Our university rescue group trains operators and enters contests on rubble courses where people can't be sent.
We need a remotely driven tracked robot with an arm, to search such places and handle small objects there.

1. Two robots a year. The maker is a local metalworking shop. It has no moulds or press tools for this job, and its fitters assemble by hand.
2. It must pass an opening 600 mm wide. With the arm tucked up and everything else folded out on the ground, it may be 1.3 m long.
3. Two people carry it, so it may weigh 45 kg at most.
4. On level ground it must drive at 0.7 m/s and turn on the spot on rough concrete.
5. It must drive up a 45 degree ramp and stand still on it. It must also get over a 200 mm step and climb stairs.
6. Driving off that step must not break a drive.
7. The arm must lift 1 kg at full reach, and reach at least 850 mm from its shoulder. It must grip objects up to 70 mm wide and present them at any angle.
8. It runs on 24 V class batteries for one hour at an average of 200 W. One person must be able to change them without tools while the robot stands on the ground.
9. The operator is out of sight. He needs views of the path, of the hand and to the rear, a thermal image, a carbon dioxide reading and sound both ways, over 5 GHz radio.
10. One latching stop button must halt all motion, with every joint holding its place. Releasing the button must start nothing.
11. The courses are dry and dusty. We don't drive in rain or water.
12. A damaged track must be repairable on site with hand tools.

**Design reasoning**

**What the ground asks**

I size the loads with 40 kg, or 392 N. The working figure for mass is 35 kg, but my tally of the pieces runs nearer 40. On a 45 degree ramp the pull is 392 x 0.71 = 277 N, or 139 N per track.

The 200 mm step decides the layout. A plain track climbs easily only what lies below its front axle, so two bare tracks would need axles over 200 mm high and end wheels of about 400 mm. I prefer low tracks, with axles at 102.5 mm, and four swinging flippers with tracks of their own. A front pair alone would save two drives, but it could not lift the rear. With four pointing straight down, the axles stand 290.6 + 58.2 = 349 mm up, and the main tracks hang 246 mm clear. Laid flat, the flippers make the robot 1,176 mm long.

A track that lay flat over the whole 478 mm between axles would scrub hard in a turn. At a friction of 0.7, turning would ask 392 x 0.7 x 0.478 / 4 = 33 N m, or 13 N m at each drive axle. I press the bottom run down between two bends 244 mm apart, which halves that. The flipper roots then hang 11 mm off the floor and don't drag.

**A narrow spine between two wide loops**

Two 4.76 mm aluminium frames stand 72.5 mm apart and form a spine for batteries, driver boards and wiring. An outer side plate closes each 104 mm wide track loop, and the drives lie inside the loops. A track motor is 145 mm long and its own loop is only 104 mm wide inside, so it crosses the spine and ends in the other loop.

The motor gives 280 W through 43:1 and a 13 to 35 tooth roller chain: 104 rpm and 20 N m at the axle. The ramp asks 139 N x 0.0765 m = 11 N m. The motor's brake holds 0.4 x 43 x 35/13 = 46 N m.

With no moulds, a rubber belt of our own is out. I buy flat-top plastic chain of 15 mm pitch and rivet hollow rubber lugs to every fourth link. Acetal rails back the ground run. Two more bow the top run upward, and raising them tensions the track. Their travel of 30 mm up and 3 mm down takes up about 16 mm of chain, so a link can be taken out once the chain has stretched that far.

**Flippers that hold, and give way**

If the whole robot hangs on the tips of one pair, each flipper carries 196 N x 0.29 m = 57 N m. A planetary drive could do that, but it would need four brakes. I use a single-start worm with a 40-tooth wheel, followed by a 13 to 40 chain. The worm's lead angle is 3.9 degrees, so it locks itself. Ninety watts gives 60 N m, 110 at peak, at 30 degrees a second.

A locked worm can't yield in a fall, so each hub has a slip clutch: 6 x 750 N x 2 faces x 0.35 x 0.038 m = 120 N m, just above the drive's peak. A 200 mm drop brings 78 J, which four clutches absorb in about 9 degrees of slip.

**The arm at the nose**

Amidships, the arm would lose 286 mm of its reach ahead of the hull, so I put its base just ahead of the front axles. The price is balance. With the arm level and forward, the weight lies ahead of the short belly, and the hull rocks about 4 degrees onto its front flippers if they point 3 degrees down.

The same worm box serves flippers, elbow and shoulder. At peak the wheel's teeth carry about 1.2 kN in flipper and elbow, but 70 N m / 0.03 m = 2.3 kN in the shoulder. That one therefore gets a module 2 set, 16 mm wide, in place of module 1.5.

Stretched out with 1 kg, and with my estimates of the arm's own weight, the axes stand like this:

- Shoulder: about 37 N m against 40 rated and 70 peak. The upper arm, a 30 x 2 mm tube, sees 61 MPa at that peak.
- Elbow: about 13 against 18.
- Wrist pitch: about 6 against 6, with 18 at peak. This is the thinnest margin.
- Wrist yaw, with its axis level: 3.8 against 4.
- Hand roll: 3 rated; a load gripped on its axis asks little.
- Base: on level ground only friction and acceleration. Across a 45 degree slope the stretched arm asks about 29, and the drive peaks at 25. Its brake holds 45.

One crossed roller ring, 60 x 76 x 8, carries the base's tilting load. The shoulder's motor hangs down through it into the spine, which keeps the base low.

The gripper's servo turns two geared cranks. Each finger stays parallel and gets 3.2 / (2 x 0.06) = 27 N.

**How the pieces are made**

At two robots a year, plates are laser-cut 6061 and housings are milled or turned from it. The four main axles and the clutch parts are 7075, worms and wheel shafts 42CrMo4 steel. Pan, deck and battery strap are bent 5052 sheet. Only the ear covers and the stop box are printed, in PA12. Motors, servos, worm wheels, bearings, chains and cameras are bought.

**Wires, supply and stop**

Two 22.2 V, 6 Ah packs feed separate motor rails and are never joined. They slide out through a rear door that hooks on a stud and has one thumb screw.

The arm's five leads cross the base joint as a flat band, wound three times loosely round the shoulder's motor. The band tightens or opens as the base turns 180 degrees each way. Coils and loops do the same job at the roll and yaw joints.

Each of the stop button's two contacts drops a relay of its own, and either relay opens both motor rails, blocks the drivers and lets the spring brakes close. Restarting takes a separate start button.

**Building it up**

The frames are fitted out on the bench and joined by posts. Inner sprockets and track motor follow, then the closed track, the outer sprockets and the side plate with its two flipper drives. Clutches are set against a torque arm before the flippers go on. The arm's base, belly pan, deck and arm come next, and the batteries last. Motor plugs are reached with the pan off, sensor plugs with the deck off.

**Check against the brief**

1. Two a year without moulds or press tools: met.
2. Opening: met, 486 mm over the flippers' screw heads. Length: met, 1,176 mm, or 1,188 with the flipper tips fully out.
3. Mass: to be weighed; 35 to 40 kg expected. The only handle is at the rear, so the second carrier takes the front flippers. Tracks are no safe grip for half of 40 kg: the nose needs a fixed handle too, and both must take a whole hand, for the rear one is only 54 mm wide inside.
4. Speed: met by calculation, 0.83 m/s at 24 V and about 0.73 when the packs are down to 21 V. Turning: the torque is there; to be tested on concrete.
5. Ramp: torque and brakes suffice, but grip at 45 degrees needs a friction of 1. At the 0.7 taken for turning the robot slides above 35 degrees, so this is missed until pull tests on the ramp's surface find a lug rubber that still reaches 1.1 when dusty, since 1 leaves nothing over; it will scrub harder in turns. Step and stairs: the lift suffices; to be tested.
6. Driving off the step: to be tested. After a clutch has slipped, that flipper's zero must be set again, because its angle sensor sits ahead of the clutch.
7. Payload: to be tested, because wrist pitch has no margin at its rating, and shoulder and wrist yaw have less than a tenth. Reach: met, 970 mm with the fingers open and 986 closed. Grip: met, 82 mm. Presenting at any angle: to be tested, since the wrist pitches 100 degrees each way and yaws 90. On a steep side slope the arm must be folded before the base can turn it.
8. Running time: met, 266 Wh / 200 W = 1.3 h, as long as neither pack averages over 133 W. Battery change: met, with one thumb screw and no tools.
9. Thermal image, carbon dioxide and sound: met, with a thermal camera and a gas and sound unit. The view of the hand is to be tested; those of the path and to the rear fall short. The deck camera points 45 degrees up, so even with its 120 degree lens it sees the ground only from about 1 m ahead of it. The rear camera rides on the forearm, and looks to the rear only while that is near level and points forward. The deck camera must look down at the path from a place where the arm's base doesn't hide it, and the rear camera must move to the hull's tail. Radio range is to be tested.
10. Stop: missed in one joint. Hand roll has no brake, so a load held off its axis may turn it. The other arm joints, tracks and gripper have brakes. Hand roll needs the braked servo of wrist pitch, 35 g heavier, and room for it in the wrist head. None of the changes in this list is in the model below yet, and all of them hold up its release. The flippers rely on their worms, and whether these creep when shaken is to be tested. Releasing the button starts nothing: met.
11. Dust: the worm boxes are closed, but the track motors' chains and the deck's wiring are open; to be tested.
12. Track repair: to be tested. Both kinds of track slacken with hand tools, but their tensioners go back only 3 mm from the normal place, and a new lug needs two blind rivets.

design.py (build123d, millimetres) builds the pieces and their assembly, and ends with product, the parts list, where each made piece names the folder of its shop programs. Its other words: bodies: what moves as one, the first standing still; joins: how the copies of a body hold; joints: a tree, each at 0 in the pose drawn; loops: pins that close a linkage; couples: gears, screws, belts and cables; cables: drawn only; order: each copy with the way it comes from, and how far; show: about six seconds of the product at work; yearly: how many are made in a year; spec: the ratings, loads, sizes and flows of such a product; drives: what moves each axis; tools: tool points with their payload. Part 1 of 5:

FILE: design.py
"""Tracked rescue robot: two main tracks, four tracked flippers, and a six-axis arm with a gripper.

The front is -x. Pieces of the running gear are drawn with x along the hull, y up and z outward;
a size that ends in _W is a distance from the centre plane.
"""
import math
from collections import defaultdict
from contextlib import contextmanager

from build123d import *


# ---------------------------------------------------------------- stock and screws
PLATE, SHEET, THIN, SLAB = 4.76, 3.04, 1.52, 10  # aluminium plate, sheet and strip; acetal slab
BEND_R = {THIN: 2, SHEET: 4}  # inside radius of the bent pieces
PITCH = {2.5: 0.45, 3: 0.5, 4: 0.7, 5: 0.8}  # ISO metric coarse
CLEAR = {2.5: 2.9, 3: 3.4, 4: 4.5, 5: 5.5}  # ISO 273 medium
BEARINGS = {6004: (20, 42, 12, 27), 6804: (20, 32, 7, 23.8), 6903: (17, 30, 7, 21.2), 6001: (12, 28, 8, 17.1),
            6904: (20, 37, 9, 25), 6801: (12, 21, 5, 14.9), 688: (8, 16, 5, 10.6), 7001: (12, 28, 8, 17.1)}  # ISO 15: bore, outside, width; inner ring's outside
KEY_DEPTH = {4: (2.5, 1.8), 6: (3.5, 2.8)}  # DIN 6885: depth in the shaft and in the hub
TIGHT, JOURNAL, LEAD_IN = 0.015, 0.011, 0.5  # a bearing's seat is N7, a worm's or pinion's journal m5; the chamfer at a seat's mouth
PRESS, PRESS_ACETAL, WASHER_M4 = 0.04, 0.08, 0.8  # interference of turned pieces; ISO 7089
STANDOFF_D, STANDOFF_L = 4.2, 10  # self-clinching M3 standoff
SLIDE, SHIM = 0.02, 0.3  # a sliding fit comes off the shaft; a pack of DIN 988 shims, chosen for 0.02 to 0.05 of end play
CROSS_PIN = 3  # ISO 2338, tight in the hub and sliding in the shaft
EDGE_BREAK = 0.3  # on the open edges of plates that are too long to tumble

# ---------------------------------------------------------------- the pose
REAR_UP, FRONT_DOWN = 81, 3  # flippers
UPPER_UP, FORE_UP, HAND_UP, HAND_ROLL = 80.7, 15, 9, 25  # arm links above level
CRANK_ANGLE = 5

# ---------------------------------------------------------------- tracks
AXLE_X, AXLE_Z, AXLE_D = 239, 102.5, 20
LINK, KNUCKLE_R, LINK_T, TOOTH_OVER = 15, 4, 2.5, 1  # plastic chain: pitch, hinge, top plate; the teeth reach past the hinge pins
ROOT_TEETH, TIP_LINKS = 32, 18
ROOT_R, TIP_R = (LINK / 2 / math.sin(math.pi / n) for n in (ROOT_TEETH, TIP_LINKS))
BELLY_X, BELLY_Y, BELLY_R = 122, -75.5, 12  # the bottom run is pressed down between these two bends
ARCH_Y, ARCH_R = 99, 900  # the top run is bowed up over its rails until it is taut
MAIN_W, MAIN_WIDTH, FLIPPER_WIDTH = 43, 104, 50
LUG_WIDE, LUG_HIGH, LUG_FIRST, LUG_EVERY = 12, 11, 3, 4  # on every fourth link
LUG_SOLE, LUG_CROWN, LUG_HOLLOW, LUG_STRIP, LUG_STRIP_T = 1.2, 3, 7.6, 7, 1.21  # a strip in the hollow lug is riveted to the link
RIVET_D, RIVET_L, RIVET_INSET = 3, 8, 7  # grip 4.9; with its mandrel's head it is 9.5 long before setting, and has 10.5 to the lug's roof
DISC_T, DISC_L, DISC_HUB, DISC_WEB, DISC_RIM_R = 10, 20, 41, 3, 68  # track sprocket
HEX, HEX_FLANGE, HEX_FLANGE_T = 30, 38, 1.5  # the aluminium hub in each track sprocket

# ---------------------------------------------------------------- hull
FRAME_W, SIDE_W, HULL_R = 41, 145, 71  # the faces of frame and side plate that look into the track loop
SPINE_W = FRAME_W - PLATE
FRAME_END, FRAME_TOP = 308, 89
TOP_BARS, BELLY_BARS = [(-155, 63), (155, 63)], [(-155, -63), (0, -63), (155, -63)]
BAR_D, BAR_END_D, BAR_NECK = 12, 10, 10.2
RAIL_X, RAIL_INSIDE = 168, 62
RAIL_UP, RAIL_DOWN = 30, 3  # the top rails' travel takes up 16.4 of chain, so that a link can come out at its end
FORK_SHORT, FORK_RELIEF = 15, 2  # a fork's inner prong ends above the worm box; both are thinned beside the drive chain
RAIL_GAP, RAIL_SLEEVE_D = (SIDE_W - FRAME_W - 3 * SLAB) / 2, 15  # sleeves keep the three belly rails apart
RAIL_HOLES, RAIL_HOLE_D = [(s * (38 + 17 * k), -72.5) for s in (-1, 1) for k in range(6)], 10  # lightening, on the belly rails' neutral line
POST = 12
PAN_CORNER, PAN_WIDTH, PAN_LIP, PAN_END = 42, 80, 18, 297
PAN_X, PAN_Y = AXLE_X + HULL_R + THIN, -HULL_R - THIN  # it lies on the frames' edges
PAN_SCREW_X = -PAN_X - 11
PACK, LINER_T, PACK_PAD, PAD_SQUEEZE = (152, 54, 44), 9, (56, 20, 25), 3  # 6S 6 Ah pack; two lie behind the rear door
DOOR_X, DOOR_FOOT, DOOR_STUD, DOOR_DROP = 298, -45, (6, 1.8), 15  # the door hooks behind a shoulder screw
PACK_X, PACK_Y = DOOR_X - PACK_PAD[2] + PAD_SQUEEZE - PACK[0] / 2, FRAME_TOP - PACK_PAD[2] + PAD_SQUEEZE - 2 * PACK[2]
DECK_POSTS = [(x, FRAME_TOP - POST / 2) for x in (-130, 110, 272)]
PAN_POSTS = [(x, POST / 2 - HULL_R) for x in (-196, -18, 196)]
DOOR_POSTS = [(DOOR_X - POST / 2, y) for y in (PACK_Y - THIN - POST / 2, 79)]
STRAP_POSTS = [(111, 56), (132, DOOR_POSTS[0][1])]
FRAME_GLAND, FRAME_GLAND_D = (-68, -42), 28  # cable way into the track loop
HOUSING_PILOT, HOUSING_D, HOUSING_T, HOUSING_PCD = 48, 64, 9.5, 55
SKIN = 1.8  # floor of the plates' lightening pockets
FRAME_POCKETS = [(-301, 40, -213, 73), (-301, -22, -278, 36), (-268, -60, -208, -40), (-120, 59, -16, 83), (16, 59, 100, 83), (108, -18, 142, 46), (146, -53, 203, 53),
                 (166, 57, 203, 83), (207, 40, 301, 70), (278, -18, 301, 36), (207, -60, 268, -40), (-48, -56, 14, -22), (-12, -18, 18, 6), (120, 57, 145, 83)]
OWN_POCKETS = {1: [(-204, -54, -183, 72), (-169, -54, -88, 54), (-66, -18, -16, 55), (16, 10, 34, 55)],
               -1: [(-198, -54, -112, 54), (-108, -54, -88, -19), (-108, -3, -16, 43)]}  # between the standoffs of the near and the far frame
SKIRT_X, SKIRT_TOP_X, SKIRT_TOP, SKIRT_KNEE, SKIRT_BOTTOM, SKIRT_T = 122, 97, -51, -66, -89, 17
SKIRT_BOLTS = [(x, -58) for x in (-92, -33, 33, 92)]
SKIRT_SCREWS = [(22.5 * k, -81) for k in range(-5, 6)]
TAB_WIDE, TAB_EYE, TAB_FOOT = 24, 81, -9
TAB_SCREWS = [(0, 52), (0, 15)]
TAB_STEP, INNER_TAB_FOOT = 13, 12  # for the upper part of the travel the outer tab's screws move up into a second pair of holes
SIDE_HOLES = [(-80, 44), (-80, -12), (80, 44), (80, 12), (80, -44)]  # M3, beside the ears

# ---------------------------------------------------------------- the stack on each axle
RING_L, RING_D, COLLAR_D = 5, 23.6, 25
INNER_BEARING_W = FRAME_W + HOUSING_T - BEARINGS[6004][2]
OUTER_BEARING_W = SIDE_W - HOUSING_T
MAIN_MIDDLE, DISC_APART = MAIN_W + MAIN_WIDTH / 2, 21
DISC_W = (MAIN_MIDDLE - DISC_APART / 2 - DISC_L, MAIN_MIDDLE + DISC_APART / 2)
HUB_BEARING_W = OUTER_BEARING_W + BEARINGS[6004][2] + RING_L
HUB_SLEEVE_L = 20
ROOT_DISC_W = HUB_BEARING_W + 2 * BEARINGS[6804][2] + HUB_SLEEVE_L
END_BEARING_W = ROOT_DISC_W + 2 * DISC_L + RING_L
AXLE_END_W = END_BEARING_W + BEARINGS[6804][2]
NIP = 0.5  # a shaft ends this much short of its stack, so that the end screw clamps
WASHER_D, WASHER_T, SPANNER_HOLE, SPANNER_PCD = 28, 4, 3, 18

# ---------------------------------------------------------------- roller chains, ISO 606 06B-1
CHAIN_PITCH, ROLLER_D, CHAIN_INSIDE, CHAIN_OUTSIDE, CHAIN_PLATE_R, TOOTH_T = 9.525, 6.35, 5.72, 11, 4.1, 5
CHAIN_PIN_D, CHAIN_PIN_L = 3.28, 13.5  # each chain is closed by a riveted link, so no clip stands out past the pins
SMALL_TEETH, DRIVE_TEETH, LARGE_TEETH = 13, 35, 40
EAR_HUB_D, EAR_SPROCKET_L, MOTOR_HUB_D, MOTOR_SPROCKET_L, MOTOR_GRUB_Z = 30, 15, 22, 17, 11
DRIVE_W = 55.5  # the drive chain runs inside the track loop, next to the inner bearing
AXLE_SPROCKET_L = DISC_W[0] + DISC_L - DRIVE_W
TRACK_MOTOR, TRACK_MOTOR_D, TRACK_MOTOR_L = (63.5, -26), 44, 145  # it lies across the spine and ends in the other track's loop
TRACK_PILOT, TRACK_PCD, TRACK_SHAFT, TRACK_SHAFT_L = 25, 35, 12, 32  # face of a 42 planetary gearhead
MOUNT, MOUNT_INSET, MOUNT_SLIDE = (82, 46), 8, 2.5  # the motor's plate slides each way to tension the chain
YOKE_W, YOKE_POSTS = 67.5, [(-32, 0), (32, 0)]  # 2.4 clear of the pins, with the chain floated outward

# ---------------------------------------------------------------- ears and flippers
EAR = (-122.8, -16)  # the ear's shaft, from the axle; it leaves the chain 0.6 of slack
EAR_SMALL_R, EAR_LARGE_R, EAR_H, EAR_WALL = 38, 69, 22, 2.5
EAR_SCREWS = [(-155, -20), (-78, 4), (-75, -24)]
EAR_CHAIN_W = 157
HUB_W, HUB_D, HUB_PILOT, HUB_PCD = 151, 62, 37, 50
# Slip clutch: six stacks of 750 N on two linings, at a friction of 0.35 and a radius of 38, slip at 120 N m.
# That is over the drive's peak of 110, and keeps the worm's thrust to 1.3 kN and the wheel's teeth to 185 MPa.
LINING, CLUTCH_SEAT, CLUTCH_NOSE, CLUTCH_PCD = (62, 88, 1.5), 58, 40, 48
CLUTCH_FLANGE_T, CLUTCH_RIM_T, CLUTCH_WEAR = 4.5, 2.5, 0.8
SPRING_STACK, SPRING_W = (4.2, 10, 4.78), 166.4  # DIN 2093, 10 x 4.2 x 0.5, three packs of three in series: 5.25 free, 4.5 flat
FLIPPER_L, FLIPPER_R, FLIPPER_END = 290.6, 38, 300
FLIPPER_W, FLIPPER_GAP = 185, 52  # between its two plates
SPACERS = [(90, 29), (252, -29), (90, -29), (252, 29)]
SPACER_D, SPACER_NECK = 11, 8
TIP_BACK, TIP_ON, PRY_HOLE = 3, 6, 314  # the tip axle's travel takes up 17.8 of chain, more than a link
RING_PILOT, RING_FLANGE, RING_T, RING_PCD, RING_HOLES = 40, 68, 5.5, 60, 8
TIP_WHEEL_L, TIP_HOLES, TIP_AXLE_D, TIP_COLLAR = 6.5, (46, 18), 12, 10.5  # two narrow wheels
TIP_RING_D, TIP_RING_L, TIP_WASHER = 18, 3, (4.3, 12, 1)  # ISO 7093 under the end screws
GUIDE_SPAN, GUIDE_RIM = (79, 264), 11
JACK_L, JACK_PAD, JACK_SHANK, KEY_HOLE = 40, (10, 2), (5, 8), 4  # a jack screw in the tip axle bears on the guide, and is turned through a hole in one link

# ---------------------------------------------------------------- guide tabs under the tracks, from a track's middle
GUIDE_DEPTH, GUIDE_WIDE, GUIDE_PLAY = 3, 4, 0.5
DISC_FACE = HEX_FLANGE_T + DISC_T + GUIDE_PLAY
MAIN_GUIDES = [[s * (DISC_APART / 2 + DISC_L - DISC_FACE - more) for more in (0, GUIDE_WIDE)] for s in (-1, 1)]  # between the two sprockets
FLIPPER_GUIDES = [(ROOT_DISC_W + DISC_FACE - FLIPPER_W - FLIPPER_GAP / 2, -SLAB / 2 - GUIDE_PLAY)]  # between the inner sprocket and the guide

# ---------------------------------------------------------------- worm box: four flippers, shoulder, elbow
FINE, COARSE = (1.5, 40, 12), (2, 30, 16)  # module, teeth and face of the wheel; the shoulder has the coarse set
WORM_PD, WHEEL_PD, WHEEL_D, WHEEL_HUB_D, WHEEL_HUB, WHEEL_WEB = 22, 60, 65, 32, (-8, 15), 5
WORM_Y = (WHEEL_PD + WORM_PD) / 2
WORM_CHAMFER = 2.2  # modules: it takes the feather edge off the thread's ends
WORM_HOLLOW = (7.5, 58)  # lightening
WORM_THREAD_L, WORM_NECK, PIN_Z, SHAFT_HOLE = 30, 16, 11, 17.6  # the cross pin is placed from the end face
BOX_X, BOX_Z, BOX_R, POCKET_D, POCKET_Z, LID_T = 41, 18, 36, 66, 9, 3
BOX_W = SIDE_W - LID_T - BOX_Z
LID_SCREWS = [(x, y) for x in (-36, 36) for y in (-20, 20)]
END_SCREWS = [(x, y) for x in (-14, 14) for y in (-14, 14)]
FOOT_SCREWS = [(54, -12), (54, 12)]  # from the worm's axis
SENSOR_SCREWS, SENSOR_H = [(-21, 0), (21, 0)], 18
FLANGE_T, CAP_T = 6, 3
WHEEL_SEAT, WHEEL_KEY, WHEEL_COLLAR, MAGNET_PROUD = 20, (4, 18), 24, 1
LID_BOSS, LID_BEARING_Z, STUB_Z = 43, 17, 29  # the lid's bearing stands out through the plate, close to the load
STUB_D, STUB_KEYS = 19, (90, 270)  # two keys: 53 MPa in the ear sprocket and 51 in the tube clamp at rated torque
STUB_RING_L = STUB_Z - LID_BEARING_Z - BEARINGS[6904][2]
SHIM_BORES = {6001: 20, 6903: 22, 6904: 26}
MOTOR_D, MOTOR_PILOT, MOTOR_PCD, MOTOR_SHAFT, MOTOR_SHAFT_L = 32, 21, 26, 8, 22  # face of a 32 planetary gearhead
MOTOR_L = {"Flipper": (36, 117), "Base": (50, 134), "Shoulder": (43, 140), "Yaw": (38, 100)}  # the gearhead, and all
MOTOR_BRAKE_L, ENCODER_L = 14, 10

# ---------------------------------------------------------------- arm base
BASE_X, BASE_R, BASE_NOSE, BASE_TAIL, BASE_H = -286, 64, -74, 100, 18
FRAME_Z = AXLE_Z + FRAME_TOP
SLEW = (60, 76, 8)  # crossed roller ring
SLEW_NIP, SLEW_NIP_SPAN = 0.2, (-52, 46)  # round the outer race the base stands back, so that the floor's four screws bear on the race alone
BASE_STEP = (40, 14)  # room over the tracks when their rails are right up
SLEW_LIP, TABLE_D, TABLE_T, TABLE_GAP, TABLE_SEAT, TABLE_BORE = 2, 124, 6, 0.5, 66, 49
TABLE_Z = FRAME_Z + PLATE + BASE_H + TABLE_GAP + TABLE_T
RING_TEETH, PINION_TEETH, RING_GEAR_T, PINION_T, PINION_HUB, PINION_PIN = 100, 18, 7.5, 7, 12, 15.5  # module 1
PINION_X, PINION_TOP = (RING_TEETH + PINION_TEETH) / 2, MOTOR_SHAFT_L + 0.3
RING_SCREWS, RING_SCREW_R, KEEPER_PCD, FLOOR_PCD = (60, 135, 225, 300), 41, 54.5, 92
BASE_FRONT_SCREWS, BASE_REAR_SCREWS = [(-62, -15), (-62, 15)], [(90, -15), (90, 15)]
COIL_R, COIL_TURNS, COIL_PITCH = 20, 6, 4.1  # the shoulder motor's lead
COIL_FOOT = TABLE_Z - TABLE_T - MOTOR_L["Shoulder"][1] + ENCODER_L / 2
ARM_LEADS, LEAD_GAP, BAND_R, BAND_TURNS = (4, 4, 4, 3, 3), 0.1, 21.5, 3  # the arm's five leads, laced side by side and wound round that motor
BAND_START, BAND_BEND = 45, 22  # degrees where the band meets its winding, and the radius on which it turns upwards
BAND_W, BAND_TIED_R = sum(d + LEAD_GAP for d in ARM_LEADS), (MOTOR_D + max(ARM_LEADS)) / 2 + LEAD_GAP
BAND_LANES = [sum(ARM_LEADS[:k]) + k * LEAD_GAP + (d + LEAD_GAP - BAND_W) / 2 for k, d in enumerate(ARM_LEADS)]  # from the band's middle
BAND_Z, BAND_TIE_Z = COIL_FOOT + (COIL_TURNS + 0.5) * COIL_PITCH + BAND_W / 2, FRAME_Z - 1  # its ties on the base's and on the shoulder's motor
TABLE_SLOT, TABLE_SLOT_Y, NOSE_BORE = (20, 5), 20.5, 52  # its way up through turntable and nose block
BUSH_T, BUSH_PROUD = 0.5, 1.5  # the rubber sleeve that lines the slot
NOSE, NOSE_HALF, NOSE_T, NOSE_BOLTS, NOSE_DECK_X = (-70, 116), 24, 14, (30, 104), 109  # from the base's axis

# ---------------------------------------------------------------- upper arm, elbow, forearm
UPPER_L, TUBE_D, TUBE_WALL = 415, 30, 2
CLAMP, CLAMP_HUB_T, CLAMP_SEAT, CLAMP_L, CLAMP_LUG, CLAMP_EAR, CLAMP_SLIT = 36, 26, 22, 66, 9, 8, 2
SAW_D, SAW_AT = 50, (45, 56)  # where the slitting saw stops
CLAMP_SCREWS = (44, 58)
PLUG_D, PLUG_SPAN, TIES_AT, STRAP_AT, STRAP_WIDE = 20, (68, 118), (76, 105), 338, 12  # the harness on the upper arm
BOW_X, BOW_Y = 358, -37  # where it crosses to the elbow's far side
ELBOW_TEETH, ELBOW_GEAR_T, ELBOW_GEAR_L, ELBOW_GEAR_Z, ELBOW_PIN = 36, 7, 16, 14, 12  # module 1
CASE_L, CASE_END, CASE_HALF, CASE_SPAN = 27, 6.35, 21, (-21, 74)
CASE_SCREWS = [(x, y) for x in (-16.5, 69) for y in (-16.5, 16.5)]
ELBOW_MOTOR_D, ELBOW_MOTOR_L, ELBOW_HEAD_L = 66, 103, 20
FORE_L, FORE_Y, FORE, FORE_WALL, FORE_SPAN = 212, 43.5, 25, 2, (-190, 77)
FORE_BUSH_D = 8
FORE_Z = BOX_Z + LID_T + PLATE
FORE_SCREWS = [(x, FORE_Y) for x in (-70, -20, 34)]
TAIL_SCREWS = [(x, FORE_Y + 4) for x in (-178, -152)]
LOBE_X, LOBE_R, REAR_SCREW_X = -122, 22, 69

# ---------------------------------------------------------------- wrist
SERVO, SERVO_NOSE, HORN_D, HORN_H, HORN_PCD = (58.5, 33.5, 41), 13.5, 22, 5, 16
SERVO_FACE = [(x, y) for x in (-9.5, 40) for y in (-13, 13)]  # from the horn, x along the case
SERVO_SIDE = [(18, -32), (7, -8)]
SERVO_TEETH, PITCH_TEETH, WRIST_GEAR_T = 30, 60, 6  # module 1
SERVO_Y = (SERVO_TEETH + PITCH_TEETH) / 2
BLOCK_Z, BLOCK_WALL, BLOCK_R, BLOCK_NOSE = -20, 4, 18, -38
PITCH_FACE_Z, PITCH_PCD, PITCH_SLEEVE_L = -31, 20, FORE_Z - BLOCK_Z - 2 * BEARINGS[6801][2]
BRIDGE_FEET, BRIDGE_H, BRIDGE_T = [(-21.5, 0), (21.5, 0)], 10.3, 3  # from the pitch pinion
BRAKE_AT, BRAKE_D, BRAKE_L = (29, 0), 26, 14  # on the back of a servo
ROLL_RING, ROLL_D, ROLL_PCD, ROLL_FLOOR, ROLL_FLANGE = (30, 41, 5), 53, 47, 3, 3.5  # crossed roller ring and its housing
YAW_U, YAW_V, YAW_H, YAW_SQUARE = 76, -12, 30, 36
YAW_SCREWS, SNIFFER_SCREWS = [(29, 3), (43, 3)], [(30, 60), (30, 92)]
HAND_V, HEAD_HUB, ROLL_X = 33, (-9, 7), 117
ROLL_HUB_L = ROLL_RING[2] + ROLL_FLANGE
CHEEK_SCREWS = [(50, -33), (64, -26)]
STALK_SCREWS, CAMERA_AT, LAMP_AT, CAMERA_SCREWS = [(40, 0), (60, 0)], (104, 90), (58, 62), [(-6, 0), (6, 0)]
STALK_UNITS = {"Small camera": (CAMERA_AT, 2.5), "Lamp": (LAMP_AT, 3)}  # place and screw
HOOD_X, HOOD_TOP, HOOD_FOOT, HOOD_SCREWS, HOOD_LENS_Y = 29, 73, (44, 56), (4, 18), 34
SNIFFER, THERMAL, THERMAL_X = (34, 56, 30), (28, 30, 58), 11
ARCHES = [(-37, 132), (-44, 146), (-51, 160)]  # the three leads from the sniffer's top to the head: each one's socket, and the height of its loose corner
YAW_SLACK = [(32, -160, 60), (38, -80, 58)]  # the loose corners of the roll servo's lead, beside the yaw motor
ROLL_COIL_R, ROLL_COIL_PITCH, ROLL_COIL_TURNS, ROLL_COIL_START = 36, 4.2, 2, (-335, 5.5)  # the close turns of the gripper's lead, and their start in degrees and from the servo's face
CLIPS = {"Lead clip M3": (4, 3), "Lead clip M4": (4, 4), "Bundle clip": (6.5, 3)}  # P-clips: bore and screw
CLIP_T, CLIP_WIDE, CLIP_REACH, TIE_T, TIE_WIDE = 0.75, 8, 8, 1.2, 4

# ---------------------------------------------------------------- gripper
CRANK_AT, LINK_AT, CRANK_L, LINK_WIDE = (32, 15), (20, 43), 60, 11
CRANK_SHUT, CRANK_OPEN = 0, 43
PALM_Z, PALM_T, PALM_FLANGE, PIVOT_D, PIVOT_PLAY = -18.5, 4, 5, 5, 0.13
CRANK_Z = PALM_Z + HORN_H + WRIST_GEAR_T
FINGER_T, FINGER_TIP, PAD, JAW_SCREWS = 8, 66, (26, 24, 3), [(-7, 0), (7, 0)]  # the pad's width
PAD_X = FINGER_TIP - PAD[0] / 2
PAD_Y = 0.2 - CRANK_AT[1] - CRANK_L * math.sin(math.radians(CRANK_SHUT))

# ---------------------------------------------------------------- deck
DECK_SPAN, DECK_WIDTH, DECK_FLANGE = (-185, 311), 80, 26
DECK_Z = FRAME_Z + SHEET
DECK_SLOTS = [(-48, 22, 46, 22), (14, -25, 36, 14)]  # cable ways
HANDLE_SPAN, HANDLE_OUT, HANDLE_D, HANDLE_Y = 64, 42, 10, 17
DRIVER, POWER, BOARD_T, BOARD_INSET, BOARD_HOLE = (110, 70), (96, 70), 1.6, 4, 3.2
ARM_DRIVER, TRACK_DRIVERS, POWER_XY = (-125, 10), {"near": (-19, 20), "far": (-155, 20)}, (-134, 3)  # all drivers lie in the closed spine
MOTOR_SOCKETS, SENSOR_SOCKETS, BUS_SOCKETS, RUN_SOCKET, SUPPLY_SOCKET, SERVO_SOCKET = (-30, 0, 30), (-39, -25, -11), (10, 26), -1, -18, -12  # along the driver board's edges
BATTERY_SOCKETS, DRIVER_SOCKETS = [(-40, 18), (-40, -18)], {"far": (29, 25), "near": (29, -28), "arm": (29, -17)}  # on the power board
CONVERTER_SOCKET, STOP_SOCKET, DRIVER_FUSES = (42, -7), (43, 8), [(7, y) for _, y in DRIVER_SOCKETS.values()]
MAIN_SOCKET, START_SOCKET, RUN_SOCKETS = (42, -19), (43, 21), {"far": (34, 3), "near": (34, 16), "arm": (34, 9.5)}
MOTOR_PINS_Y = DRIVER[1] / 2 - 10.5
CONVERTER, CONVERTER_AT, CONVERTER_EARS = (62, 40, 32), (-47, -11.5), [(-35, 9), (35, -9)]
SHELF_SPAN, SHELF_H = (36, 204), 70
SHELF_POSTS = [(x, y) for x in (42, 198) for y in (-33, 33)]
COMPUTER, COMPUTER_X, RADIO, RADIO_X = (102, 76, 36), 101, (66, 46, 27), 87
STOP_BOX, STOP_BOX_X, STOP_BOX_WALL, STOP_X, STOP_LEAD_X, STOP_LEAD_D = (72, 52, 21), 159, 2.5, 146, 166, 16
MAIN_SWITCH_AT, START_AT = (183, -12), (176, 12)  # beside the stop button
MAST_X, MAST_KNEE, MAST_L, MAST_FOOT = 34, 38, 70, (6, 18)

BOTTOM, TOP = (Align.CENTER, Align.CENTER, Align.MIN), (Align.CENTER, Align.CENTER, Align.MAX)
CUT = Mode.SUBTRACT
OVER = Rot(180, 0, 0)


# ================================================================ drawing aids
def polar(r, degrees, about=(0, 0)):
    return about[0] + r * math.cos(math.radians(degrees)), about[1] + r * math.sin(math.radians(degrees))


def circle_of(pcd, count, start=0):
    return [polar(pcd / 2, start + 360 * k / count) for k in range(count)]


def corners(size, inset, at=(0, 0)):
    return [(at[0] + i * (size[0] / 2 - inset), at[1] + j * (size[1] / 2 - inset)) for i in (-1, 1) for j in (-1, 1)]


def spots(points, z=0, under=False):
    return [Pos(x, y, z) * OVER if under else Pos(x, y, z) for x, y in points]


def facing(at, way, x=None):
    """A place at a point, with its z along way."""
    return Plane(at, x_dir=x, z_dir=way).location


def outline(points):
    """A face through points; a point in a list of its own is the middle of an arc."""
    edges, ring = [], [*points, points[0]]
    for k, point in enumerate(points):
        if isinstance(point, list):
            edges.append(Edge.make_three_point_arc(ring[k - 1], point[0], ring[k + 1]))
        elif not isinstance(ring[k + 1], list) and math.dist(point, ring[k + 1]) > 1e-6:
            edges.append(Edge.make_line(point, ring[k + 1]))
    return Face(Wire(edges))


def tangents(circles):
    """For circles (x, y, r), listed anticlockwise: the angles at which a taut band meets and leaves each."""
    leave = [math.degrees(math.atan2(b[1] - a[1], b[0] - a[0]) - math.acos((a[2] - b[2]) / math.dist(a[:2], b[:2])))
             for a, b in zip(circles, [*circles[1:], circles[0]])]
    return [(meet, meet + (off - meet) % 360) for meet, off in zip([leave[-1], *leave[:-1]], leave)]


def hull(*circles):
    """The face inside a band round the circles."""
    points = []
    for (x, y, r), (meet, off) in zip(circles, tangents(circles)):
        points += [polar(r, meet, (x, y)), [polar(r, (meet + off) / 2, (x, y))], polar(r, off, (x, y))]
    return outline(points)


def section(*points):
    """Half a turned section from points (diameter, z) or (diameter, z, chamfer)."""
    flat, out = [Vector(p[0] / 2, 0, p[1]) for p in points], []
    for k, (point, here) in enumerate(zip(points, flat)):
        beside = (flat[k - 1], flat[(k + 1) % len(flat)])
        out += [here + (other - here).normalized() * point[2] for other in beside] if len(point) > 2 else [here]
    return Face(Wire.make_polygon(out))


def strip(points, t, width):
    """A bent strip: its underside runs through points (x, z), and the metal lies to the left of that line."""
    ways = [(Vector(*b) - Vector(*a)).normalized() for a, b in zip(points, points[1:])]
    lefts, sides = [Vector(-w.Y, w.X) for w in ways], []
    for up in (0, t):
        side = [Vector(*points[0]) + lefts[0] * up]
        for point, a, b, m, n in zip(points[1:], ways, ways[1:], lefts, lefts[1:]):
            turn = math.copysign(1, a.cross(b).Z)
            under = BEND_R[t] + t * (turn > 0)
            centre = Vector(*point) - a * under * math.tan(math.radians(abs(a.get_angle(b))) / 2) + m * turn * under
            side += [centre + way * (up - turn * under) for way in (m, (m + n).normalized(), n)]
        side.append(Vector(*points[-1]) + lefts[-1] * up)
        sides.append([[(p.X, p.Y)] if k % 3 == 2 else (p.X, p.Y) for k, p in enumerate(side)])
    return Solid.extrude(Plane.XZ.offset(-width / 2) * outline(sides[0] + sides[1][::-1]), (0, -width, 0))


def drilled(places, d, depth=None):
    with Locations(*places):
        if depth:
            Cylinder(d / 2, depth, align=TOP, mode=CUT)
        else:
            Hole(d / 2)


def bored(places, d, depth):
    """Seats, with their lead-in."""
    with Locations(*places):
        Cylinder(d / 2, depth, align=TOP, mode=CUT)
        Cone(d / 2, d / 2 + LEAD_IN, LEAD_IN, align=TOP, mode=CUT)


def seat_of(number):
    """Diameter and width of a bearing's seat."""
    return BEARINGS[number][1] - TIGHT, BEARINGS[number][2]


def sunk(places, screw, depth=None):
    """Countersinks for ISO 10642 heads."""
    with Locations(*places):
        Cylinder(CLEAR[screw] / 2, depth or 50, align=TOP, mode=CUT)
        Cone(screw / 2, 1.12 * screw, 0.62 * screw, align=TOP, mode=CUT)


def tapped(places, screw, depth):
    """Blind threads, with the tapping drill's run-on."""
    with Locations(*places):
        Cylinder(screw / 2, depth, align=TOP, mode=CUT)
        Cylinder(round(screw - PITCH[screw], 2) / 2, depth + 2 * PITCH[screw], align=TOP, mode=CUT)


def keyway(bore, width, z0, z1, turn=0):
    with Locations(Pos(0, 0, z0) * Rot(0, 0, turn)):
        Box(bore / 2 + KEY_DEPTH[width][1], width, z1 - z0, align=(Align.MIN, Align.CENTER, Align.MIN), mode=CUT)


def key_seat(d, z, width):
    """Where a key lies on a shaft along z: on its +x side."""
    return facing((d / 2 - KEY_DEPTH[width][0], 0, z), (1, 0, 0), x=(0, 0, 1))


def keyslot(d, z, width, length, turn=0):
    """For a DIN 6885 key, P9 wide."""
    r = (width - 0.03) / 2
    extrude(Rot(0, 0, turn) * key_seat(d, z, width) * hull((width / 2 - length / 2, 0, r), (length / 2 - width / 2, 0, r)), 10, dir=(*polar(1, turn), 0), mode=CUT)


def cross_hole(z, fit):
    """Along x, for a cross pin."""
    drilled([facing((0, 0, z), (1, 0, 0))], CROSS_PIN + fit)


def up(face, z0, z1, mode=Mode.ADD):
    """Extrudes a face of the XY plane from z0 to z1."""
    extrude(Pos(0, 0, z0) * face, z1 - z0, dir=(0, 0, 1), mode=mode)


def rounded(points, r):
    """A polygon with all its corners rounded."""
    face = outline(points)
    return face.fillet_2d(r, face.vertices())


def oblong(x0, y0, x1, y1, r):
    return rounded([(x0, y0), (x1, y0), (x1, y1), (x0, y1)], r)


def hexagon(across):
    """With a corner on +x."""
    return outline(circle_of(across / math.cos(math.radians(30)), 6))


def slotted(points, d, back, on, t):
    """Slots through a plate: each runs from a point moved by `back` to the point moved by `on`."""
    for x, y in points:
        up(hull((x + back[0], y + back[1], d / 2), (x + on[0], y + on[1], d / 2)), 0, t, CUT)


def gear_face(module, teeth, backlash):
    """Involute teeth of 20 degrees, one of them on +x."""
    pitch, angle = module * teeth / 2, math.radians(20)
    base, root, tip = pitch * math.cos(angle), pitch - 1.25 * module, pitch + module
    involute = lambda r: math.tan(a := math.acos(min(base / r, 1))) - a
    half = lambda r: math.degrees((math.pi * module / 2 - backlash) / (2 * pitch) + involute(pitch) - involute(r))
    start, points = max(base, root), []
    middle = (start + tip) / 2
    for k in range(teeth):
        at = lambda r, side: polar(r, 360 * k / teeth + side * half(r))
        points += [at(root, -1), at(start, -1), [at(middle, -1)], at(tip, -1), at(tip, 1), [at(middle, 1)], at(start, 1), at(root, 1)]
    return outline(points)


def sprocket_face(teeth, pitch_r, seat_r, over):
    """Teeth that stand `over` above the pitch circle, with a seat on +x."""
    flank, points = 16 + 150 / teeth, []
    for k in range(teeth):
        turn = 360 * k / teeth
        centre = polar(pitch_r, turn)
        foot = [polar(seat_r, turn + side * (90 + flank), centre) for side in (-1, 1)]
        length = (over + seat_r * math.sin(math.radians(flank))) / math.cos(math.radians(flank))
        points += [polar(length, turn - flank, foot[0]), foot[0], [polar(pitch_r - seat_r, turn)], foot[1], polar(length, turn + flank, foot[1])]
    return outline(points)


def chain_r(teeth):
    return CHAIN_PITCH / 2 / math.sin(math.pi / teeth)


def chain_face(teeth):
    return sprocket_face(teeth, chain_r(teeth), ROLLER_D / 2 + 0.1, 2 if teeth < 20 else 2.5)


def chain_pins(wheels, pitch, known):
    """The pins of a closed chain round wheels (x, y, r, teeth), and a pin's angle on each wheel. known: that angle on wheel 0, and on any other that is already set."""
    arcs = tangents([w[:3] for w in wheels])
    ends = [(polar(w[2], meet, w), polar(w[2], off, w)) for w, (meet, off) in zip(wheels, arcs)]
    runs = [math.dist(a[1], b[0]) for a, b in zip(ends, [*ends[1:], ends[0]])]
    wraps = [(off - meet) * w[3] / 360 for w, (meet, off) in zip(wheels, arcs)]
    firsts = {k: (angle - arcs[k][0]) * wheels[k][3] / 360 % 1 for k, angle in known.items()}
    pins, angles = [], []
    for k, wheel in enumerate(wheels):
        if k in firsts:
            s, to = firsts[k], min([m for m in firsts if m > k] + [len(wheels)])
            held, free = sum(wraps[k:to]) - s + firsts[to % len(wheels)], sum(runs[k:to])
            step = free / (round(held + free / pitch) - held)
        angles.append(arcs[k][0] + s * 360 / wheel[3])
        while s < wraps[k]:
            pins.append(polar(wheel[2], arcs[k][0] + s * 360 / wheel[3], wheel))
            s += 1
        s -= wraps[k]
        a, b = ends[k][1], ends[(k + 1) % len(wheels)][0]
        while s < runs[k] / step - 1e-6:
            pins.append(tuple(p + (q - p) * s * step / runs[k] for p, q in zip(a, b)))
            s += 1
        s -= runs[k] / step
    return pins, angles


def links(pins):
    """Each link of a chain: its two pins, and its direction."""
    return [(a, b, math.degrees(math.atan2(b[1] - a[1], b[0] - a[0]))) for a, b in zip(pins, [*pins[1:], pins[0]])]


BELLY_LINKS, ARCH_LINKS = math.tau * BELLY_R / LINK, math.tau * ARCH_R / LINK
MAIN_WHEELS = [(AXLE_X, 0, ROOT_R, ROOT_TEETH), (0, ARCH_Y - ARCH_R, ARCH_R, ARCH_LINKS), (-AXLE_X, 0, ROOT_R, ROOT_TEETH),
               (-BELLY_X, BELLY_Y, BELLY_R, BELLY_LINKS), (BELLY_X, BELLY_Y, BELLY_R, BELLY_LINKS)]
FLIPPER_WHEELS = [(0, 0, ROOT_R, ROOT_TEETH), (FLIPPER_L, 0, TIP_R, TIP_LINKS)]
MAIN_PINS, _ = chain_pins(MAIN_WHEELS, LINK, {0: REAR_UP, 2: FRONT_DOWN})
FLIPPER_PINS, _ = chain_pins(FLIPPER_WHEELS, LINK, {0: 180})
EAR_PINS, (_, EAR_PHASE) = chain_pins([(0, 0, chain_r(LARGE_TEETH), LARGE_TEETH), (*EAR, chain_r(SMALL_TEETH), SMALL_TEETH)], CHAIN_PITCH, {0: 0})
DRIVE_PINS, (_, DRIVE_PHASE) = chain_pins([(AXLE_X, 0, chain_r(DRIVE_TEETH), DRIVE_TEETH), (*TRACK_MOTOR, chain_r(SMALL_TEETH), SMALL_TEETH)], CHAIN_PITCH, {0: REAR_UP})
AXLES = [(-AXLE_X, 0), (AXLE_X, 0)]
EAR_SHAFTS = [(s * (AXLE_X + EAR[0]), s * EAR[1]) for s in (-1, 1)]
HOUSING_SCREWS = [polar(HOUSING_PCD / 2, 90 + 120 * k, axle) for axle in AXLES for k in range(3)]
NOSE_SCREWS = [(BASE_X + x, FRAME_TOP - NOSE_T / 2) for x in NOSE_BOLTS]
IDLE_KEYS = [(DISC_W[0] + 11, 18), (DISC_W[1] + DISC_L / 2, 18), (ROOT_DISC_W + DISC_L, 36)]  # middle and length
DRIVE_KEYS = [(DRIVE_W + 15, 25), *IDLE_KEYS[1:]]
MOUNT_SCREWS = corners(MOUNT, MOUNT_INSET)
PAN_HEAD = FRAME_TOP - NOSE_T - THIN
PAN_LINE = [(-PAN_X - PAN_LIP, PAN_HEAD), (-PAN_X, PAN_HEAD), (-PAN_X, PAN_Y + PAN_CORNER), (PAN_CORNER - PAN_X, PAN_Y),
            (PAN_X - PAN_CORNER, PAN_Y), (PAN_END, PAN_Y + PAN_CORNER + PAN_END - PAN_X)]
STRAP_X, STRAP_TOP = PACK_X - PACK[0] / 2, STRAP_POSTS[0][1] + POST / 2 + THIN
STRAP_LINE = [(DOOR_X - 1, PACK_Y), (STRAP_X, PACK_Y), (STRAP_X, STRAP_TOP), (STRAP_POSTS[0][0] - 8, STRAP_TOP)]
DECK_LINE = [(DECK_SPAN[0], 0), (DECK_SPAN[1], 0), (DECK_SPAN[1], DECK_FLANGE)]
DECK_SCREWS = [(BASE_X + NOSE_DECK_X, 0), *((x, 0) for x, _ in DECK_POSTS)]
MAST_LINE = [(0, 0), (MAST_X, 0), (MAST_X, MAST_KNEE), polar(MAST_L, 135, (MAST_X, MAST_KNEE))]
MAST_PAD = facing((MAST_X, 0, MAST_KNEE), (1, 0, 1), x=(-1, 0, 1)) * Pos(44, 0, 0)
MAST_SCREWS = [(-14, 0), (14, 0)]
HOOD_LINE = [(-4, HOOD_TOP), (HOOD_X, HOOD_TOP), (HOOD_X, HEAD_HUB[1]), (62, HEAD_HUB[1])]
COMPUTER_SCREWS, RADIO_SCREWS, STOP_BOX_SCREWS = corners(COMPUTER, 7, (COMPUTER_X, 0)), [(RADIO_X - 24, 0), (RADIO_X + 24, 0)], [(-29, -19), (29, 19)]
ROLL_SIDE = [(ROLL_X - HORN_H + z, -x) for x, z in SERVO_SIDE]
HORN_SCREWS = circle_of(HORN_PCD, 4, 45)
HUB_SCREWS, HUB_RING_SCREWS = circle_of(HUB_PCD, 6), circle_of(RING_PCD, RING_HOLES, 180 / RING_HOLES)
CLUTCH_SCREWS, CLUTCH_PLATE_T = circle_of(CLUTCH_PCD, 6, 30), EAR_CHAIN_W - LINING[2] - HUB_W
MOTOR_SCREWS = circle_of(MOTOR_PCD, 4)
CASE_FOOT_SCREWS = END_SCREWS[2:] + FOOT_SCREWS
REAR_CAMERA_Y, REAR_CAMERA_SCREWS = -11.5, [(-6, -7), (6, -7)]


# ================================================================ hull
def both_ends(points):
    """Points given from the rear axle, and the same half a turn on, at the front axle."""
    return [(s * (AXLE_X + x), s * y) for s in (-1, 1) for x, y in points]


def make_side_plate():
    with BuildPart() as p:
        up(hull((-AXLE_X, 0, HULL_R), (AXLE_X, 0, HULL_R)), 0, PLATE)
        drilled(AXLES, HOUSING_PILOT)
        drilled(EAR_SHAFTS, LID_BOSS + 0.4)
        sunk(spots(HOUSING_SCREWS + both_ends([(EAR[0] + x, EAR[1] + y) for x, y in LID_SCREWS]), PLATE), 4)
        sunk(spots(TOP_BARS + BELLY_BARS, PLATE), 5)
        drilled(SKIRT_BOLTS + TAB_SCREWS + [(x, y + TAB_STEP) for x, y in TAB_SCREWS], 4)
        drilled(both_ends(EAR_SCREWS) + SIDE_HOLES, 3)
        for s in (-1, 1):
            for pocket in ((12, -48, 70, 62), (90, 30, 200, 54), (171, -54, 202, 26)):
                up(oblong(*(s * v for v in pocket), 8), 0, PLATE - SKIN, CUT)
            up(rounded([(s * x, y) for x, y in ((206, -60), (206, -46), (258, -40), (280, -14), (280, 14), (258, 40), (206, 46), (206, 60), (272, 56), (302, 20),
                                                (302, -20), (272, -56))], 6), 0, PLATE - SKIN, CUT)
    return p.part

def inner_frame(side):
    """side is 1 for the near frame and -1 for the far one; z = 0 faces the spine."""
    mx, my = (side * v for v in TRACK_MOTOR)
    turned = lambda points: [(side * x, y) for x, y in points]
    with BuildPart() as p:
        up(hull((AXLE_X, 0, HULL_R), (FRAME_END - 4, FRAME_TOP - 4, 4), (4 - FRAME_END, FRAME_TOP - 4, 4), (-AXLE_X, 0, HULL_R)), 0, PLATE)
        drilled(AXLES, HOUSING_PILOT)
        slotted([(mx, my), (mx, -my)], TRACK_MOTOR_D + 2, (-MOUNT_SLIDE, 0), (MOUNT_SLIDE, 0), PLATE)
        drilled([(mx + x, my + y) for x, y in MOUNT_SCREWS] + TAB_SCREWS[:1], 4)
        drilled(turned([FRAME_GLAND]), FRAME_GLAND_D)
        sunk(spots(HOUSING_SCREWS, under=True), 4)
        sunk(spots(TOP_BARS + BELLY_BARS, under=True), 5)
        sunk(spots(turned(DECK_POSTS + PAN_POSTS + DOOR_POSTS + STRAP_POSTS), PLATE), 4)
        sunk(spots(turned(NOSE_SCREWS), PLATE), 5)
        drilled(turned([hole for at in ([ARM_DRIVER] if side > 0 else TRACK_DRIVERS.values()) for hole in corners(DRIVER, BOARD_INSET, at)]), STANDOFF_D)
        for x0, y0, x1, y1 in FRAME_POCKETS + OWN_POCKETS[side]:
            up(oblong(side * x0, y0, side * x1, y1, 8), SKIN, PLATE, CUT)
    return p.part


def make_near_frame():
    return inner_frame(1)


def make_far_frame():
    return inner_frame(-1)


def bar(length, outer_neck, screw):
    """A rail sits on the neck at each end."""
    with BuildPart() as p:
        revolve(section((0, 0), (BAR_END_D, 0, 0.4), (BAR_END_D, BAR_NECK), (BAR_D, BAR_NECK), (BAR_D, length - outer_neck), (BAR_END_D, length - outer_neck),
                        (BAR_END_D, length, 0.4), (0, length)), Axis.Z)
        tapped([OVER, Pos(0, 0, length)], screw, 10)
    return p.part


def make_cross_bar():
    return bar(SIDE_W - FRAME_W, BAR_NECK, 5)


def make_tension_bar():
    """Hangs in the eyes of two guide tabs and carries the top rails."""
    return bar(SIDE_W + PLATE - FRAME_W - SHEET, BAR_NECK + PLATE, 4)


def under_track():
    return hull(*((x, y, r - KNUCKLE_R - 0.05) for x, y, r, _ in MAIN_WHEELS))


def make_top_rail():
    """The track's tensioner: a bow whose forks slide up the two top bars."""
    x, y = TOP_BARS[1]
    knee, foot = y - FORK_SHORT, y - RAIL_UP - 4
    half = [(x - 22, RAIL_INSIDE), (x - 13, knee), (x, knee), (x, foot), (RAIL_X, foot), (RAIL_X, y + 16), (RAIL_X - 50, ARCH_Y)]
    with BuildPart() as p:
        up(under_track(), 0, SLAB)
        up(rounded(half + [(-a, b) for a, b in half[::-1]], 3), 0, SLAB, Mode.INTERSECT)
        slotted(TOP_BARS, BAR_END_D + 0.4, (0, -2 * RAIL_UP), (0, RAIL_DOWN), SLAB)
        drilled([(0, TAB_EYE)], BAR_END_D + 0.2)
        slotted([(0, 0)], TAB_WIDE + 2, (0, 0), (0, 2 * ARCH_Y), SHEET + 0.5)  # room for the inner tab
        for s in (-1, 1):
            up(rounded([(s * a, b) for a, b in ((20, RAIL_INSIDE + 4), (x - 22, RAIL_INSIDE + 4), (x - 22, 80), (20, 90))], 5), 0, SLAB - 3, CUT)
            up(oblong(s * (x - 30), 0, s * (RAIL_X + 10), y - 5, 2), SLAB - FORK_RELIEF, SLAB, CUT)
    return p.part


def belly_rail(bar_d):
    """Three back each ground run, so a link spans 37: 26 MPa with half the robot on one stone."""
    (x, y), boss = BELLY_BARS[2], BELLY_BARS[2][1] + 9
    half = [(20, boss), (35, -RAIL_INSIDE), (x - 25, -RAIL_INSIDE), (x - 10, boss), (RAIL_X, boss), (RAIL_X, -AXLE_Z)]
    with BuildPart() as p:
        up(under_track(), 0, SLAB)
        up(rounded([(-a, b) for a, b in half] + half[::-1], 5), 0, SLAB, Mode.INTERSECT)
        drilled(BELLY_BARS, bar_d + 0.2)
        drilled(RAIL_HOLES, RAIL_HOLE_D)
    return p.part


def make_middle_rail():
    return belly_rail(BAR_D)


def make_belly_rail():
    with BuildPart() as p:
        add(belly_rail(BAR_END_D))
        for x in (PAN_POSTS[1][0], -PAN_POSTS[1][0]):  # room for the post's screw
            up(hull((x, PAN_POSTS[1][1], 6.5), (x, 0, 6.5)), 0, SLAB, CUT)
    return p.part


def make_rail_sleeve():
    return sleeve(BAR_D + 0.2, RAIL_SLEEVE_D, RAIL_GAP - 0.1)


def skirt_face():
    half = [(SKIRT_X, SKIRT_BOTTOM), (SKIRT_X, SKIRT_KNEE), (SKIRT_TOP_X, SKIRT_TOP)]
    return rounded(half + [(-x, y) for x, y in half[::-1]], 4)


def make_skirt_block():
    with BuildPart() as p:
        up(skirt_face(), 0, SKIRT_T)
        drilled(SKIRT_BOLTS, CLEAR[4])
        tapped(spots(SKIRT_SCREWS, SKIRT_T), 3, 9)
        for (a, _), (b, _) in zip(SKIRT_BOLTS, SKIRT_BOLTS[1:]):  # lightening
            up(oblong(a + 7, SKIRT_SCREWS[0][1] + 6, b - 7, SKIRT_TOP - 4, 5), 0, SKIRT_T, CUT)
    return p.part


def make_skirt_plate():
    with BuildPart() as p:
        up(skirt_face(), 0, SHEET)
        drilled(SKIRT_BOLTS, CLEAR[4])
        drilled(SKIRT_SCREWS, CLEAR[3])
    return p.part


def tab(foot, bolts, rise):
    """Lifts the tension bar, and is clamped by the screws in its slots."""
    with BuildPart() as p:
        up(hull((0, foot + TAB_WIDE / 2, TAB_WIDE / 2), (0, TAB_EYE, TAB_WIDE / 2)), 0, SHEET)
        sunk([Pos(0, TAB_EYE, SHEET)], 4)
        slotted(bolts, CLEAR[4], (0, -rise), (0, RAIL_DOWN), SHEET)
    return p.part


def make_guide_tab():
    return tab(TAB_FOOT, TAB_SCREWS, RAIL_UP - TAB_STEP)


def make_inner_tab():
    """One slot for the whole travel."""
    return tab(INNER_TAB_FOOT, TAB_SCREWS[:1], RAIL_UP)


def make_spine_post():
    with BuildPart() as p:
        Box(POST, POST, 2 * SPINE_W)
        tapped([Pos(0, 0, SPINE_W), Pos(0, 0, -SPINE_W) * OVER], 4, 10)
        drilled([Rot(90, 0, 0)], 5)
    return p.part


def make_nose_block():
    half = [(NOSE[0], NOSE_HALF), (-36, NOSE_HALF), (-24, SPINE_W), (NOSE[1], SPINE_W)]
    with BuildPart() as p:
        up(rounded([(x, -y) for x, y in half] + half[::-1], 4), -NOSE_T, 0)
        bored([Pos(0, 0, -NOSE_T) * OVER], NOSE_BORE, NOSE_T)
        drilled([(PINION_X, 0)], MOTOR_D + 4)
        for s in (-1, 1):  # lightening
            up(oblong(NOSE_BOLTS[0] + 7, s * 21, NOSE_BOLTS[1] - 7, s * (SPINE_W - 3), 5), -NOSE_T, 0, CUT)
        drilled(BASE_FRONT_SCREWS, CLEAR[5])
        drilled(BASE_REAR_SCREWS + [(NOSE_DECK_X, 0), (PAN_SCREW_X - BASE_X, 0)], 5)
        tapped([facing((x, s * SPINE_W, -NOSE_T / 2), (0, s, 0)) for x in NOSE_BOLTS for s in (-1, 1)], 5, 10)
    return p.part


def make_belly_pan():
    with BuildPart() as p:
        add(strip(PAN_LINE, THIN, PAN_WIDTH))
        drilled([(x, 0) for x, _ in PAN_POSTS] + [(PAN_SCREW_X, 0)], CLEAR[5])
    return p.part


def make_battery_strap():
    """Floor and front wall of the battery bay."""
    with BuildPart() as p:
        add(strip(STRAP_LINE, THIN, 40))
        drilled([(STRAP_POSTS[0][0], 0)], CLEAR[5])
    return p.part


def make_battery_door():
    """With its thumb screw out it drops off the stud, and the packs slide out backward under the handle."""
    with BuildPart() as p:
        up(oblong(0.5 - SPINE_W, DOOR_FOOT, SPINE_W - 0.5, FRAME_TOP - 0.5, 3), 0, THIN)
        drilled([(0, DOOR_POSTS[0][1])], CLEAR[5])
        slotted([(0, DOOR_POSTS[1][1])], DOOR_STUD[0] + 0.4, (0, 0), (0, DOOR_DROP), THIN)
    return p.part


def make_battery_pad():
    with BuildPart() as p:
        case(PACK_PAD, 2)
    return p.part


def make_battery_liner():
    """Guides the packs, and keeps them off the axle's end."""
    with BuildPart() as p:
        up(oblong(2 - PACK[0] / 2, 2 - PACK[2], PACK[0] / 2 - 2, PACK[2] - 2, 4), 0, LINER_T)
        slotted([(AXLE_X - PACK_X, -PACK_Y - PACK[2])], WASHER_D + 8, (0, -PACK[2]), (0, 0), LINER_T)
    return p.part


# ================================================================ axles and chain drives
def axle(shoulder, keys):
    """The inner bearing is pressed up to the collar. All else slides on from the outer end, and the end screw clamps it to the collar, metal on metal."""
    a, b, collar, d = INNER_BEARING_W + NIP, AXLE_END_W - NIP, FRAME_W + HOUSING_T, AXLE_D - SLIDE
    with BuildPart() as p:
        revolve(section((0, a), (AXLE_D, a, 0.5), (AXLE_D, collar), (COLLAR_D, collar), (COLLAR_D, shoulder), (d, shoulder), (d, b, 0.5), (0, b)), Axis.Z)
        tapped([Pos(0, 0, a) * OVER, Pos(0, 0, b)], 5, 10)
        for z, length in keys:
            keyslot(AXLE_D, z, 6, length)
    return p.part


def make_drive_axle():
    return axle(DRIVE_W, DRIVE_KEYS)


def make_idle_axle():
    return axle(DISC_W[0], IDLE_KEYS)


def make_bearing_housing():
    seat, width = seat_of(6004)
    pilot, floor = HOUSING_PILOT - 0.03, HOUSING_T - width
    with BuildPart() as p:
        revolve(section((34, -4.5), (pilot, -4.5, 0.5), (pilot, 0), (HOUSING_D, 0), (HOUSING_D, HOUSING_T, 0.5), (seat, HOUSING_T, 0.5), (seat, floor), (34, floor)), Axis.Z)
        drilled(circle_of(HOUSING_PCD, 3, 90), 4)
    return p.part


def sleeve(bore, outside, length):
    with BuildPart() as p:
        revolve(section((bore, 0), (outside, 0), (outside, length), (bore, length)), Axis.Z)
    return p.part


def make_axle_ring():
    return sleeve(AXLE_D + 0.2, RING_D, RING_L)


def make_sprocket_sleeve():
    return sleeve(AXLE_D + 0.2, RING_D, DISC_W[1] - DISC_W[0] - DISC_L)


def make_hub_sleeve():
    return sleeve(AXLE_D + 0.2, RING_D, HUB_SLEEVE_L)


def make_end_washer():
    with BuildPart() as p:
        revolve(section((0, 0), (23, 0), (23, 0.7), (WASHER_D, 0.7), (WASHER_D, WASHER_T, 0.8), (0, WASHER_T)), Axis.Z)
        sunk([Pos(0, 0, WASHER_T)], 5)
        drilled(circle_of(SPANNER_PCD, 2), SPANNER_HOLE)  # a pin spanner holds it while the screw is tightened
    return p.part


def make_track_sprocket():
    """Its boss ends short of the hub's end. Half the axle's peak torque puts 7 MPa on the hexagon."""
    with BuildPart() as p:
        up(sprocket_face(ROOT_TEETH, ROOT_R, KNUCKLE_R + 0.03, TOOTH_OVER), 0, DISC_T)
        drilled([Pos(0, 0, DISC_T)], 2 * DISC_RIM_R, DISC_T - DISC_WEB)
        Cylinder(DISC_HUB / 2, DISC_L - HEX_FLANGE_T - 0.2, align=BOTTOM)
        up(hexagon(HEX), 0, DISC_L, CUT)
    return p.part


def hex_hub(length):
    """Adds a keyed hub: a flange, and a hexagon with a round lead-in, for a track sprocket."""
    shoulder = length - DISC_L + HEX_FLANGE_T
    Cylinder(HEX_FLANGE / 2, shoulder, align=BOTTOM)
    up(hexagon(HEX + PRESS_ACETAL), shoulder, length - 2)
    Cylinder(HEX / 2 - 0.2, length, align=BOTTOM)
    bored([Pos(0, 0, length), OVER], AXLE_D, length)
    keyway(AXLE_D, 6, 0, length)


def make_sprocket_hub():
    with BuildPart() as p:
        hex_hub(DISC_L)
    return p.part


def make_axle_sprocket():
    """It is also the hub of the inner track sprocket."""
    with BuildPart() as p:
        up(chain_face(DRIVE_TEETH), 0, TOOTH_T)
        drilled(circle_of(64, 6), 20)
        hex_hub(AXLE_SPROCKET_L)
    return p.part


def make_motor_sprocket():
    with BuildPart() as p:
        up(chain_face(SMALL_TEETH), 0, TOOTH_T)
        Cylinder(MOTOR_HUB_D / 2, MOTOR_SPROCKET_L, align=BOTTOM)
        drilled([(0, 0)], TRACK_SHAFT)
        keyway(TRACK_SHAFT, 4, 0, MOTOR_SPROCKET_L)
        drilled([facing((0, MOTOR_HUB_D / 2, MOTOR_GRUB_Z), (0, 1, 0))], 4, MOTOR_HUB_D / 2)
    return p.part


def make_motor_plate():
    with BuildPart() as p:
        case((*MOUNT, PLATE), 5)
        drilled([(0, 0)], TRACK_PILOT)
        sunk(spots(circle_of(TRACK_PCD, 4, 45), PLATE) + spots(YOKE_POSTS, under=True), 4)
        slotted(MOUNT_SCREWS, CLEAR[4], (-MOUNT_SLIDE, 0), (MOUNT_SLIDE, 0), PLATE)
    return p.part


def make_yoke_post():
    with BuildPart() as p:
        Cylinder(6, YOKE_W - FRAME_W - PLATE, align=BOTTOM)
        drilled([(0, 0)], 4)
    return p.part


def make_motor_yoke():
    """Its bearing carries the end of the gearhead's shaft, so that the chain pulls between two bearings."""
    with BuildPart() as p:
        up(hull((*YOKE_POSTS[0], 6), (0, 0, 14), (*YOKE_POSTS[1], 6), (0, 0, 14)), 0, PLATE)
        bored([Pos(0, 0, PLATE)], seat_of(6801)[0], PLATE)
        drilled(YOKE_POSTS, CLEAR[4])
    return p.part


def make_ear_sprocket():
    teeth = EAR_CHAIN_W - BOX_W - STUB_Z
    with BuildPart() as p:
        up(chain_face(SMALL_TEETH), teeth, teeth + TOOTH_T)
        Cylinder(EAR_HUB_D / 2, EAR_SPROCKET_L, align=BOTTOM)
        bored([OVER], STUB_D, EAR_SPROCKET_L)
        for turn in STUB_KEYS:
            keyway(STUB_D, 6, 0, EAR_SPROCKET_L, turn)
    return p.part


def make_ear_cover():
    shape = lambda less: hull((0, 0, EAR_LARGE_R - less), (*EAR, EAR_SMALL_R - less))
    with BuildPart() as p:
        up(shape(0), 0, EAR_H)
        fillet(p.edges().group_by(Axis.Z)[-1], 2.5)
        up(shape(EAR_WALL), 0, EAR_H - EAR_WALL, CUT)
        with Locations(*EAR_SCREWS):
            Cylinder(4.5, EAR_H - 1, align=BOTTOM)
        drilled([(0, 0)], HUB_D + 2)
        drilled([EAR], WASHER_D + 2)
        drilled(EAR_SCREWS, CLEAR[3])
        drilled(spots(EAR_SCREWS, EAR_H), 6.2, 6)
    return p.part


# ================================================================ flippers
def make_flipper_hub():
    """Its flange is one face of the slip clutch, whose springs lie in it between the flipper's screws."""
    face, floor = FLIPPER_W - PLATE - HUB_W, HUB_BEARING_W - HUB_W
    step, flange = CLUTCH_PLATE_T + CLUTCH_WEAR, CLUTCH_PLATE_T + 2 * LINING[2] + TOOTH_T
    seat, width = seat_of(6804)
    pilot, end, nose, journal = HUB_PILOT - 0.03, face + 3, CLUTCH_NOSE - 0.1, CLUTCH_SEAT - 0.1
    with BuildPart() as p:
        revolve(section((0, 0), (nose, 0, LEAD_IN), (nose, step), (journal, step, LEAD_IN), (journal, flange), (LINING[1], flange), (LINING[1], flange + CLUTCH_RIM_T),
                        (HUB_D, flange + CLUTCH_FLANGE_T), (HUB_D, face), (pilot, face), (pilot, end, 0.5), (0, end)), Axis.Z)
        revolve(section((0, 0), (27, 0), (27, floor), (seat, floor), (seat, floor + 2 * width), (33, floor + 2 * width + 1), (33, end), (0, end)), Axis.Z, mode=CUT)
        tapped(spots(HUB_SCREWS, face), 5, 13)
        drilled(CLUTCH_SCREWS, CLEAR[4])
        drilled(spots(CLUTCH_SCREWS, face), SPRING_STACK[1] + 0.4, HUB_W + face - SPRING_W)
    return p.part


def make_flipper_sprocket():
    """Centred on the hub, and drives it only through the two linings."""
    with BuildPart() as p:
        up(chain_face(LARGE_TEETH), 0, TOOTH_T)
        drilled([(0, 0)], CLUTCH_SEAT)
        drilled(circle_of(99, 20, 4.5), 10)  # lightening
    return p.part
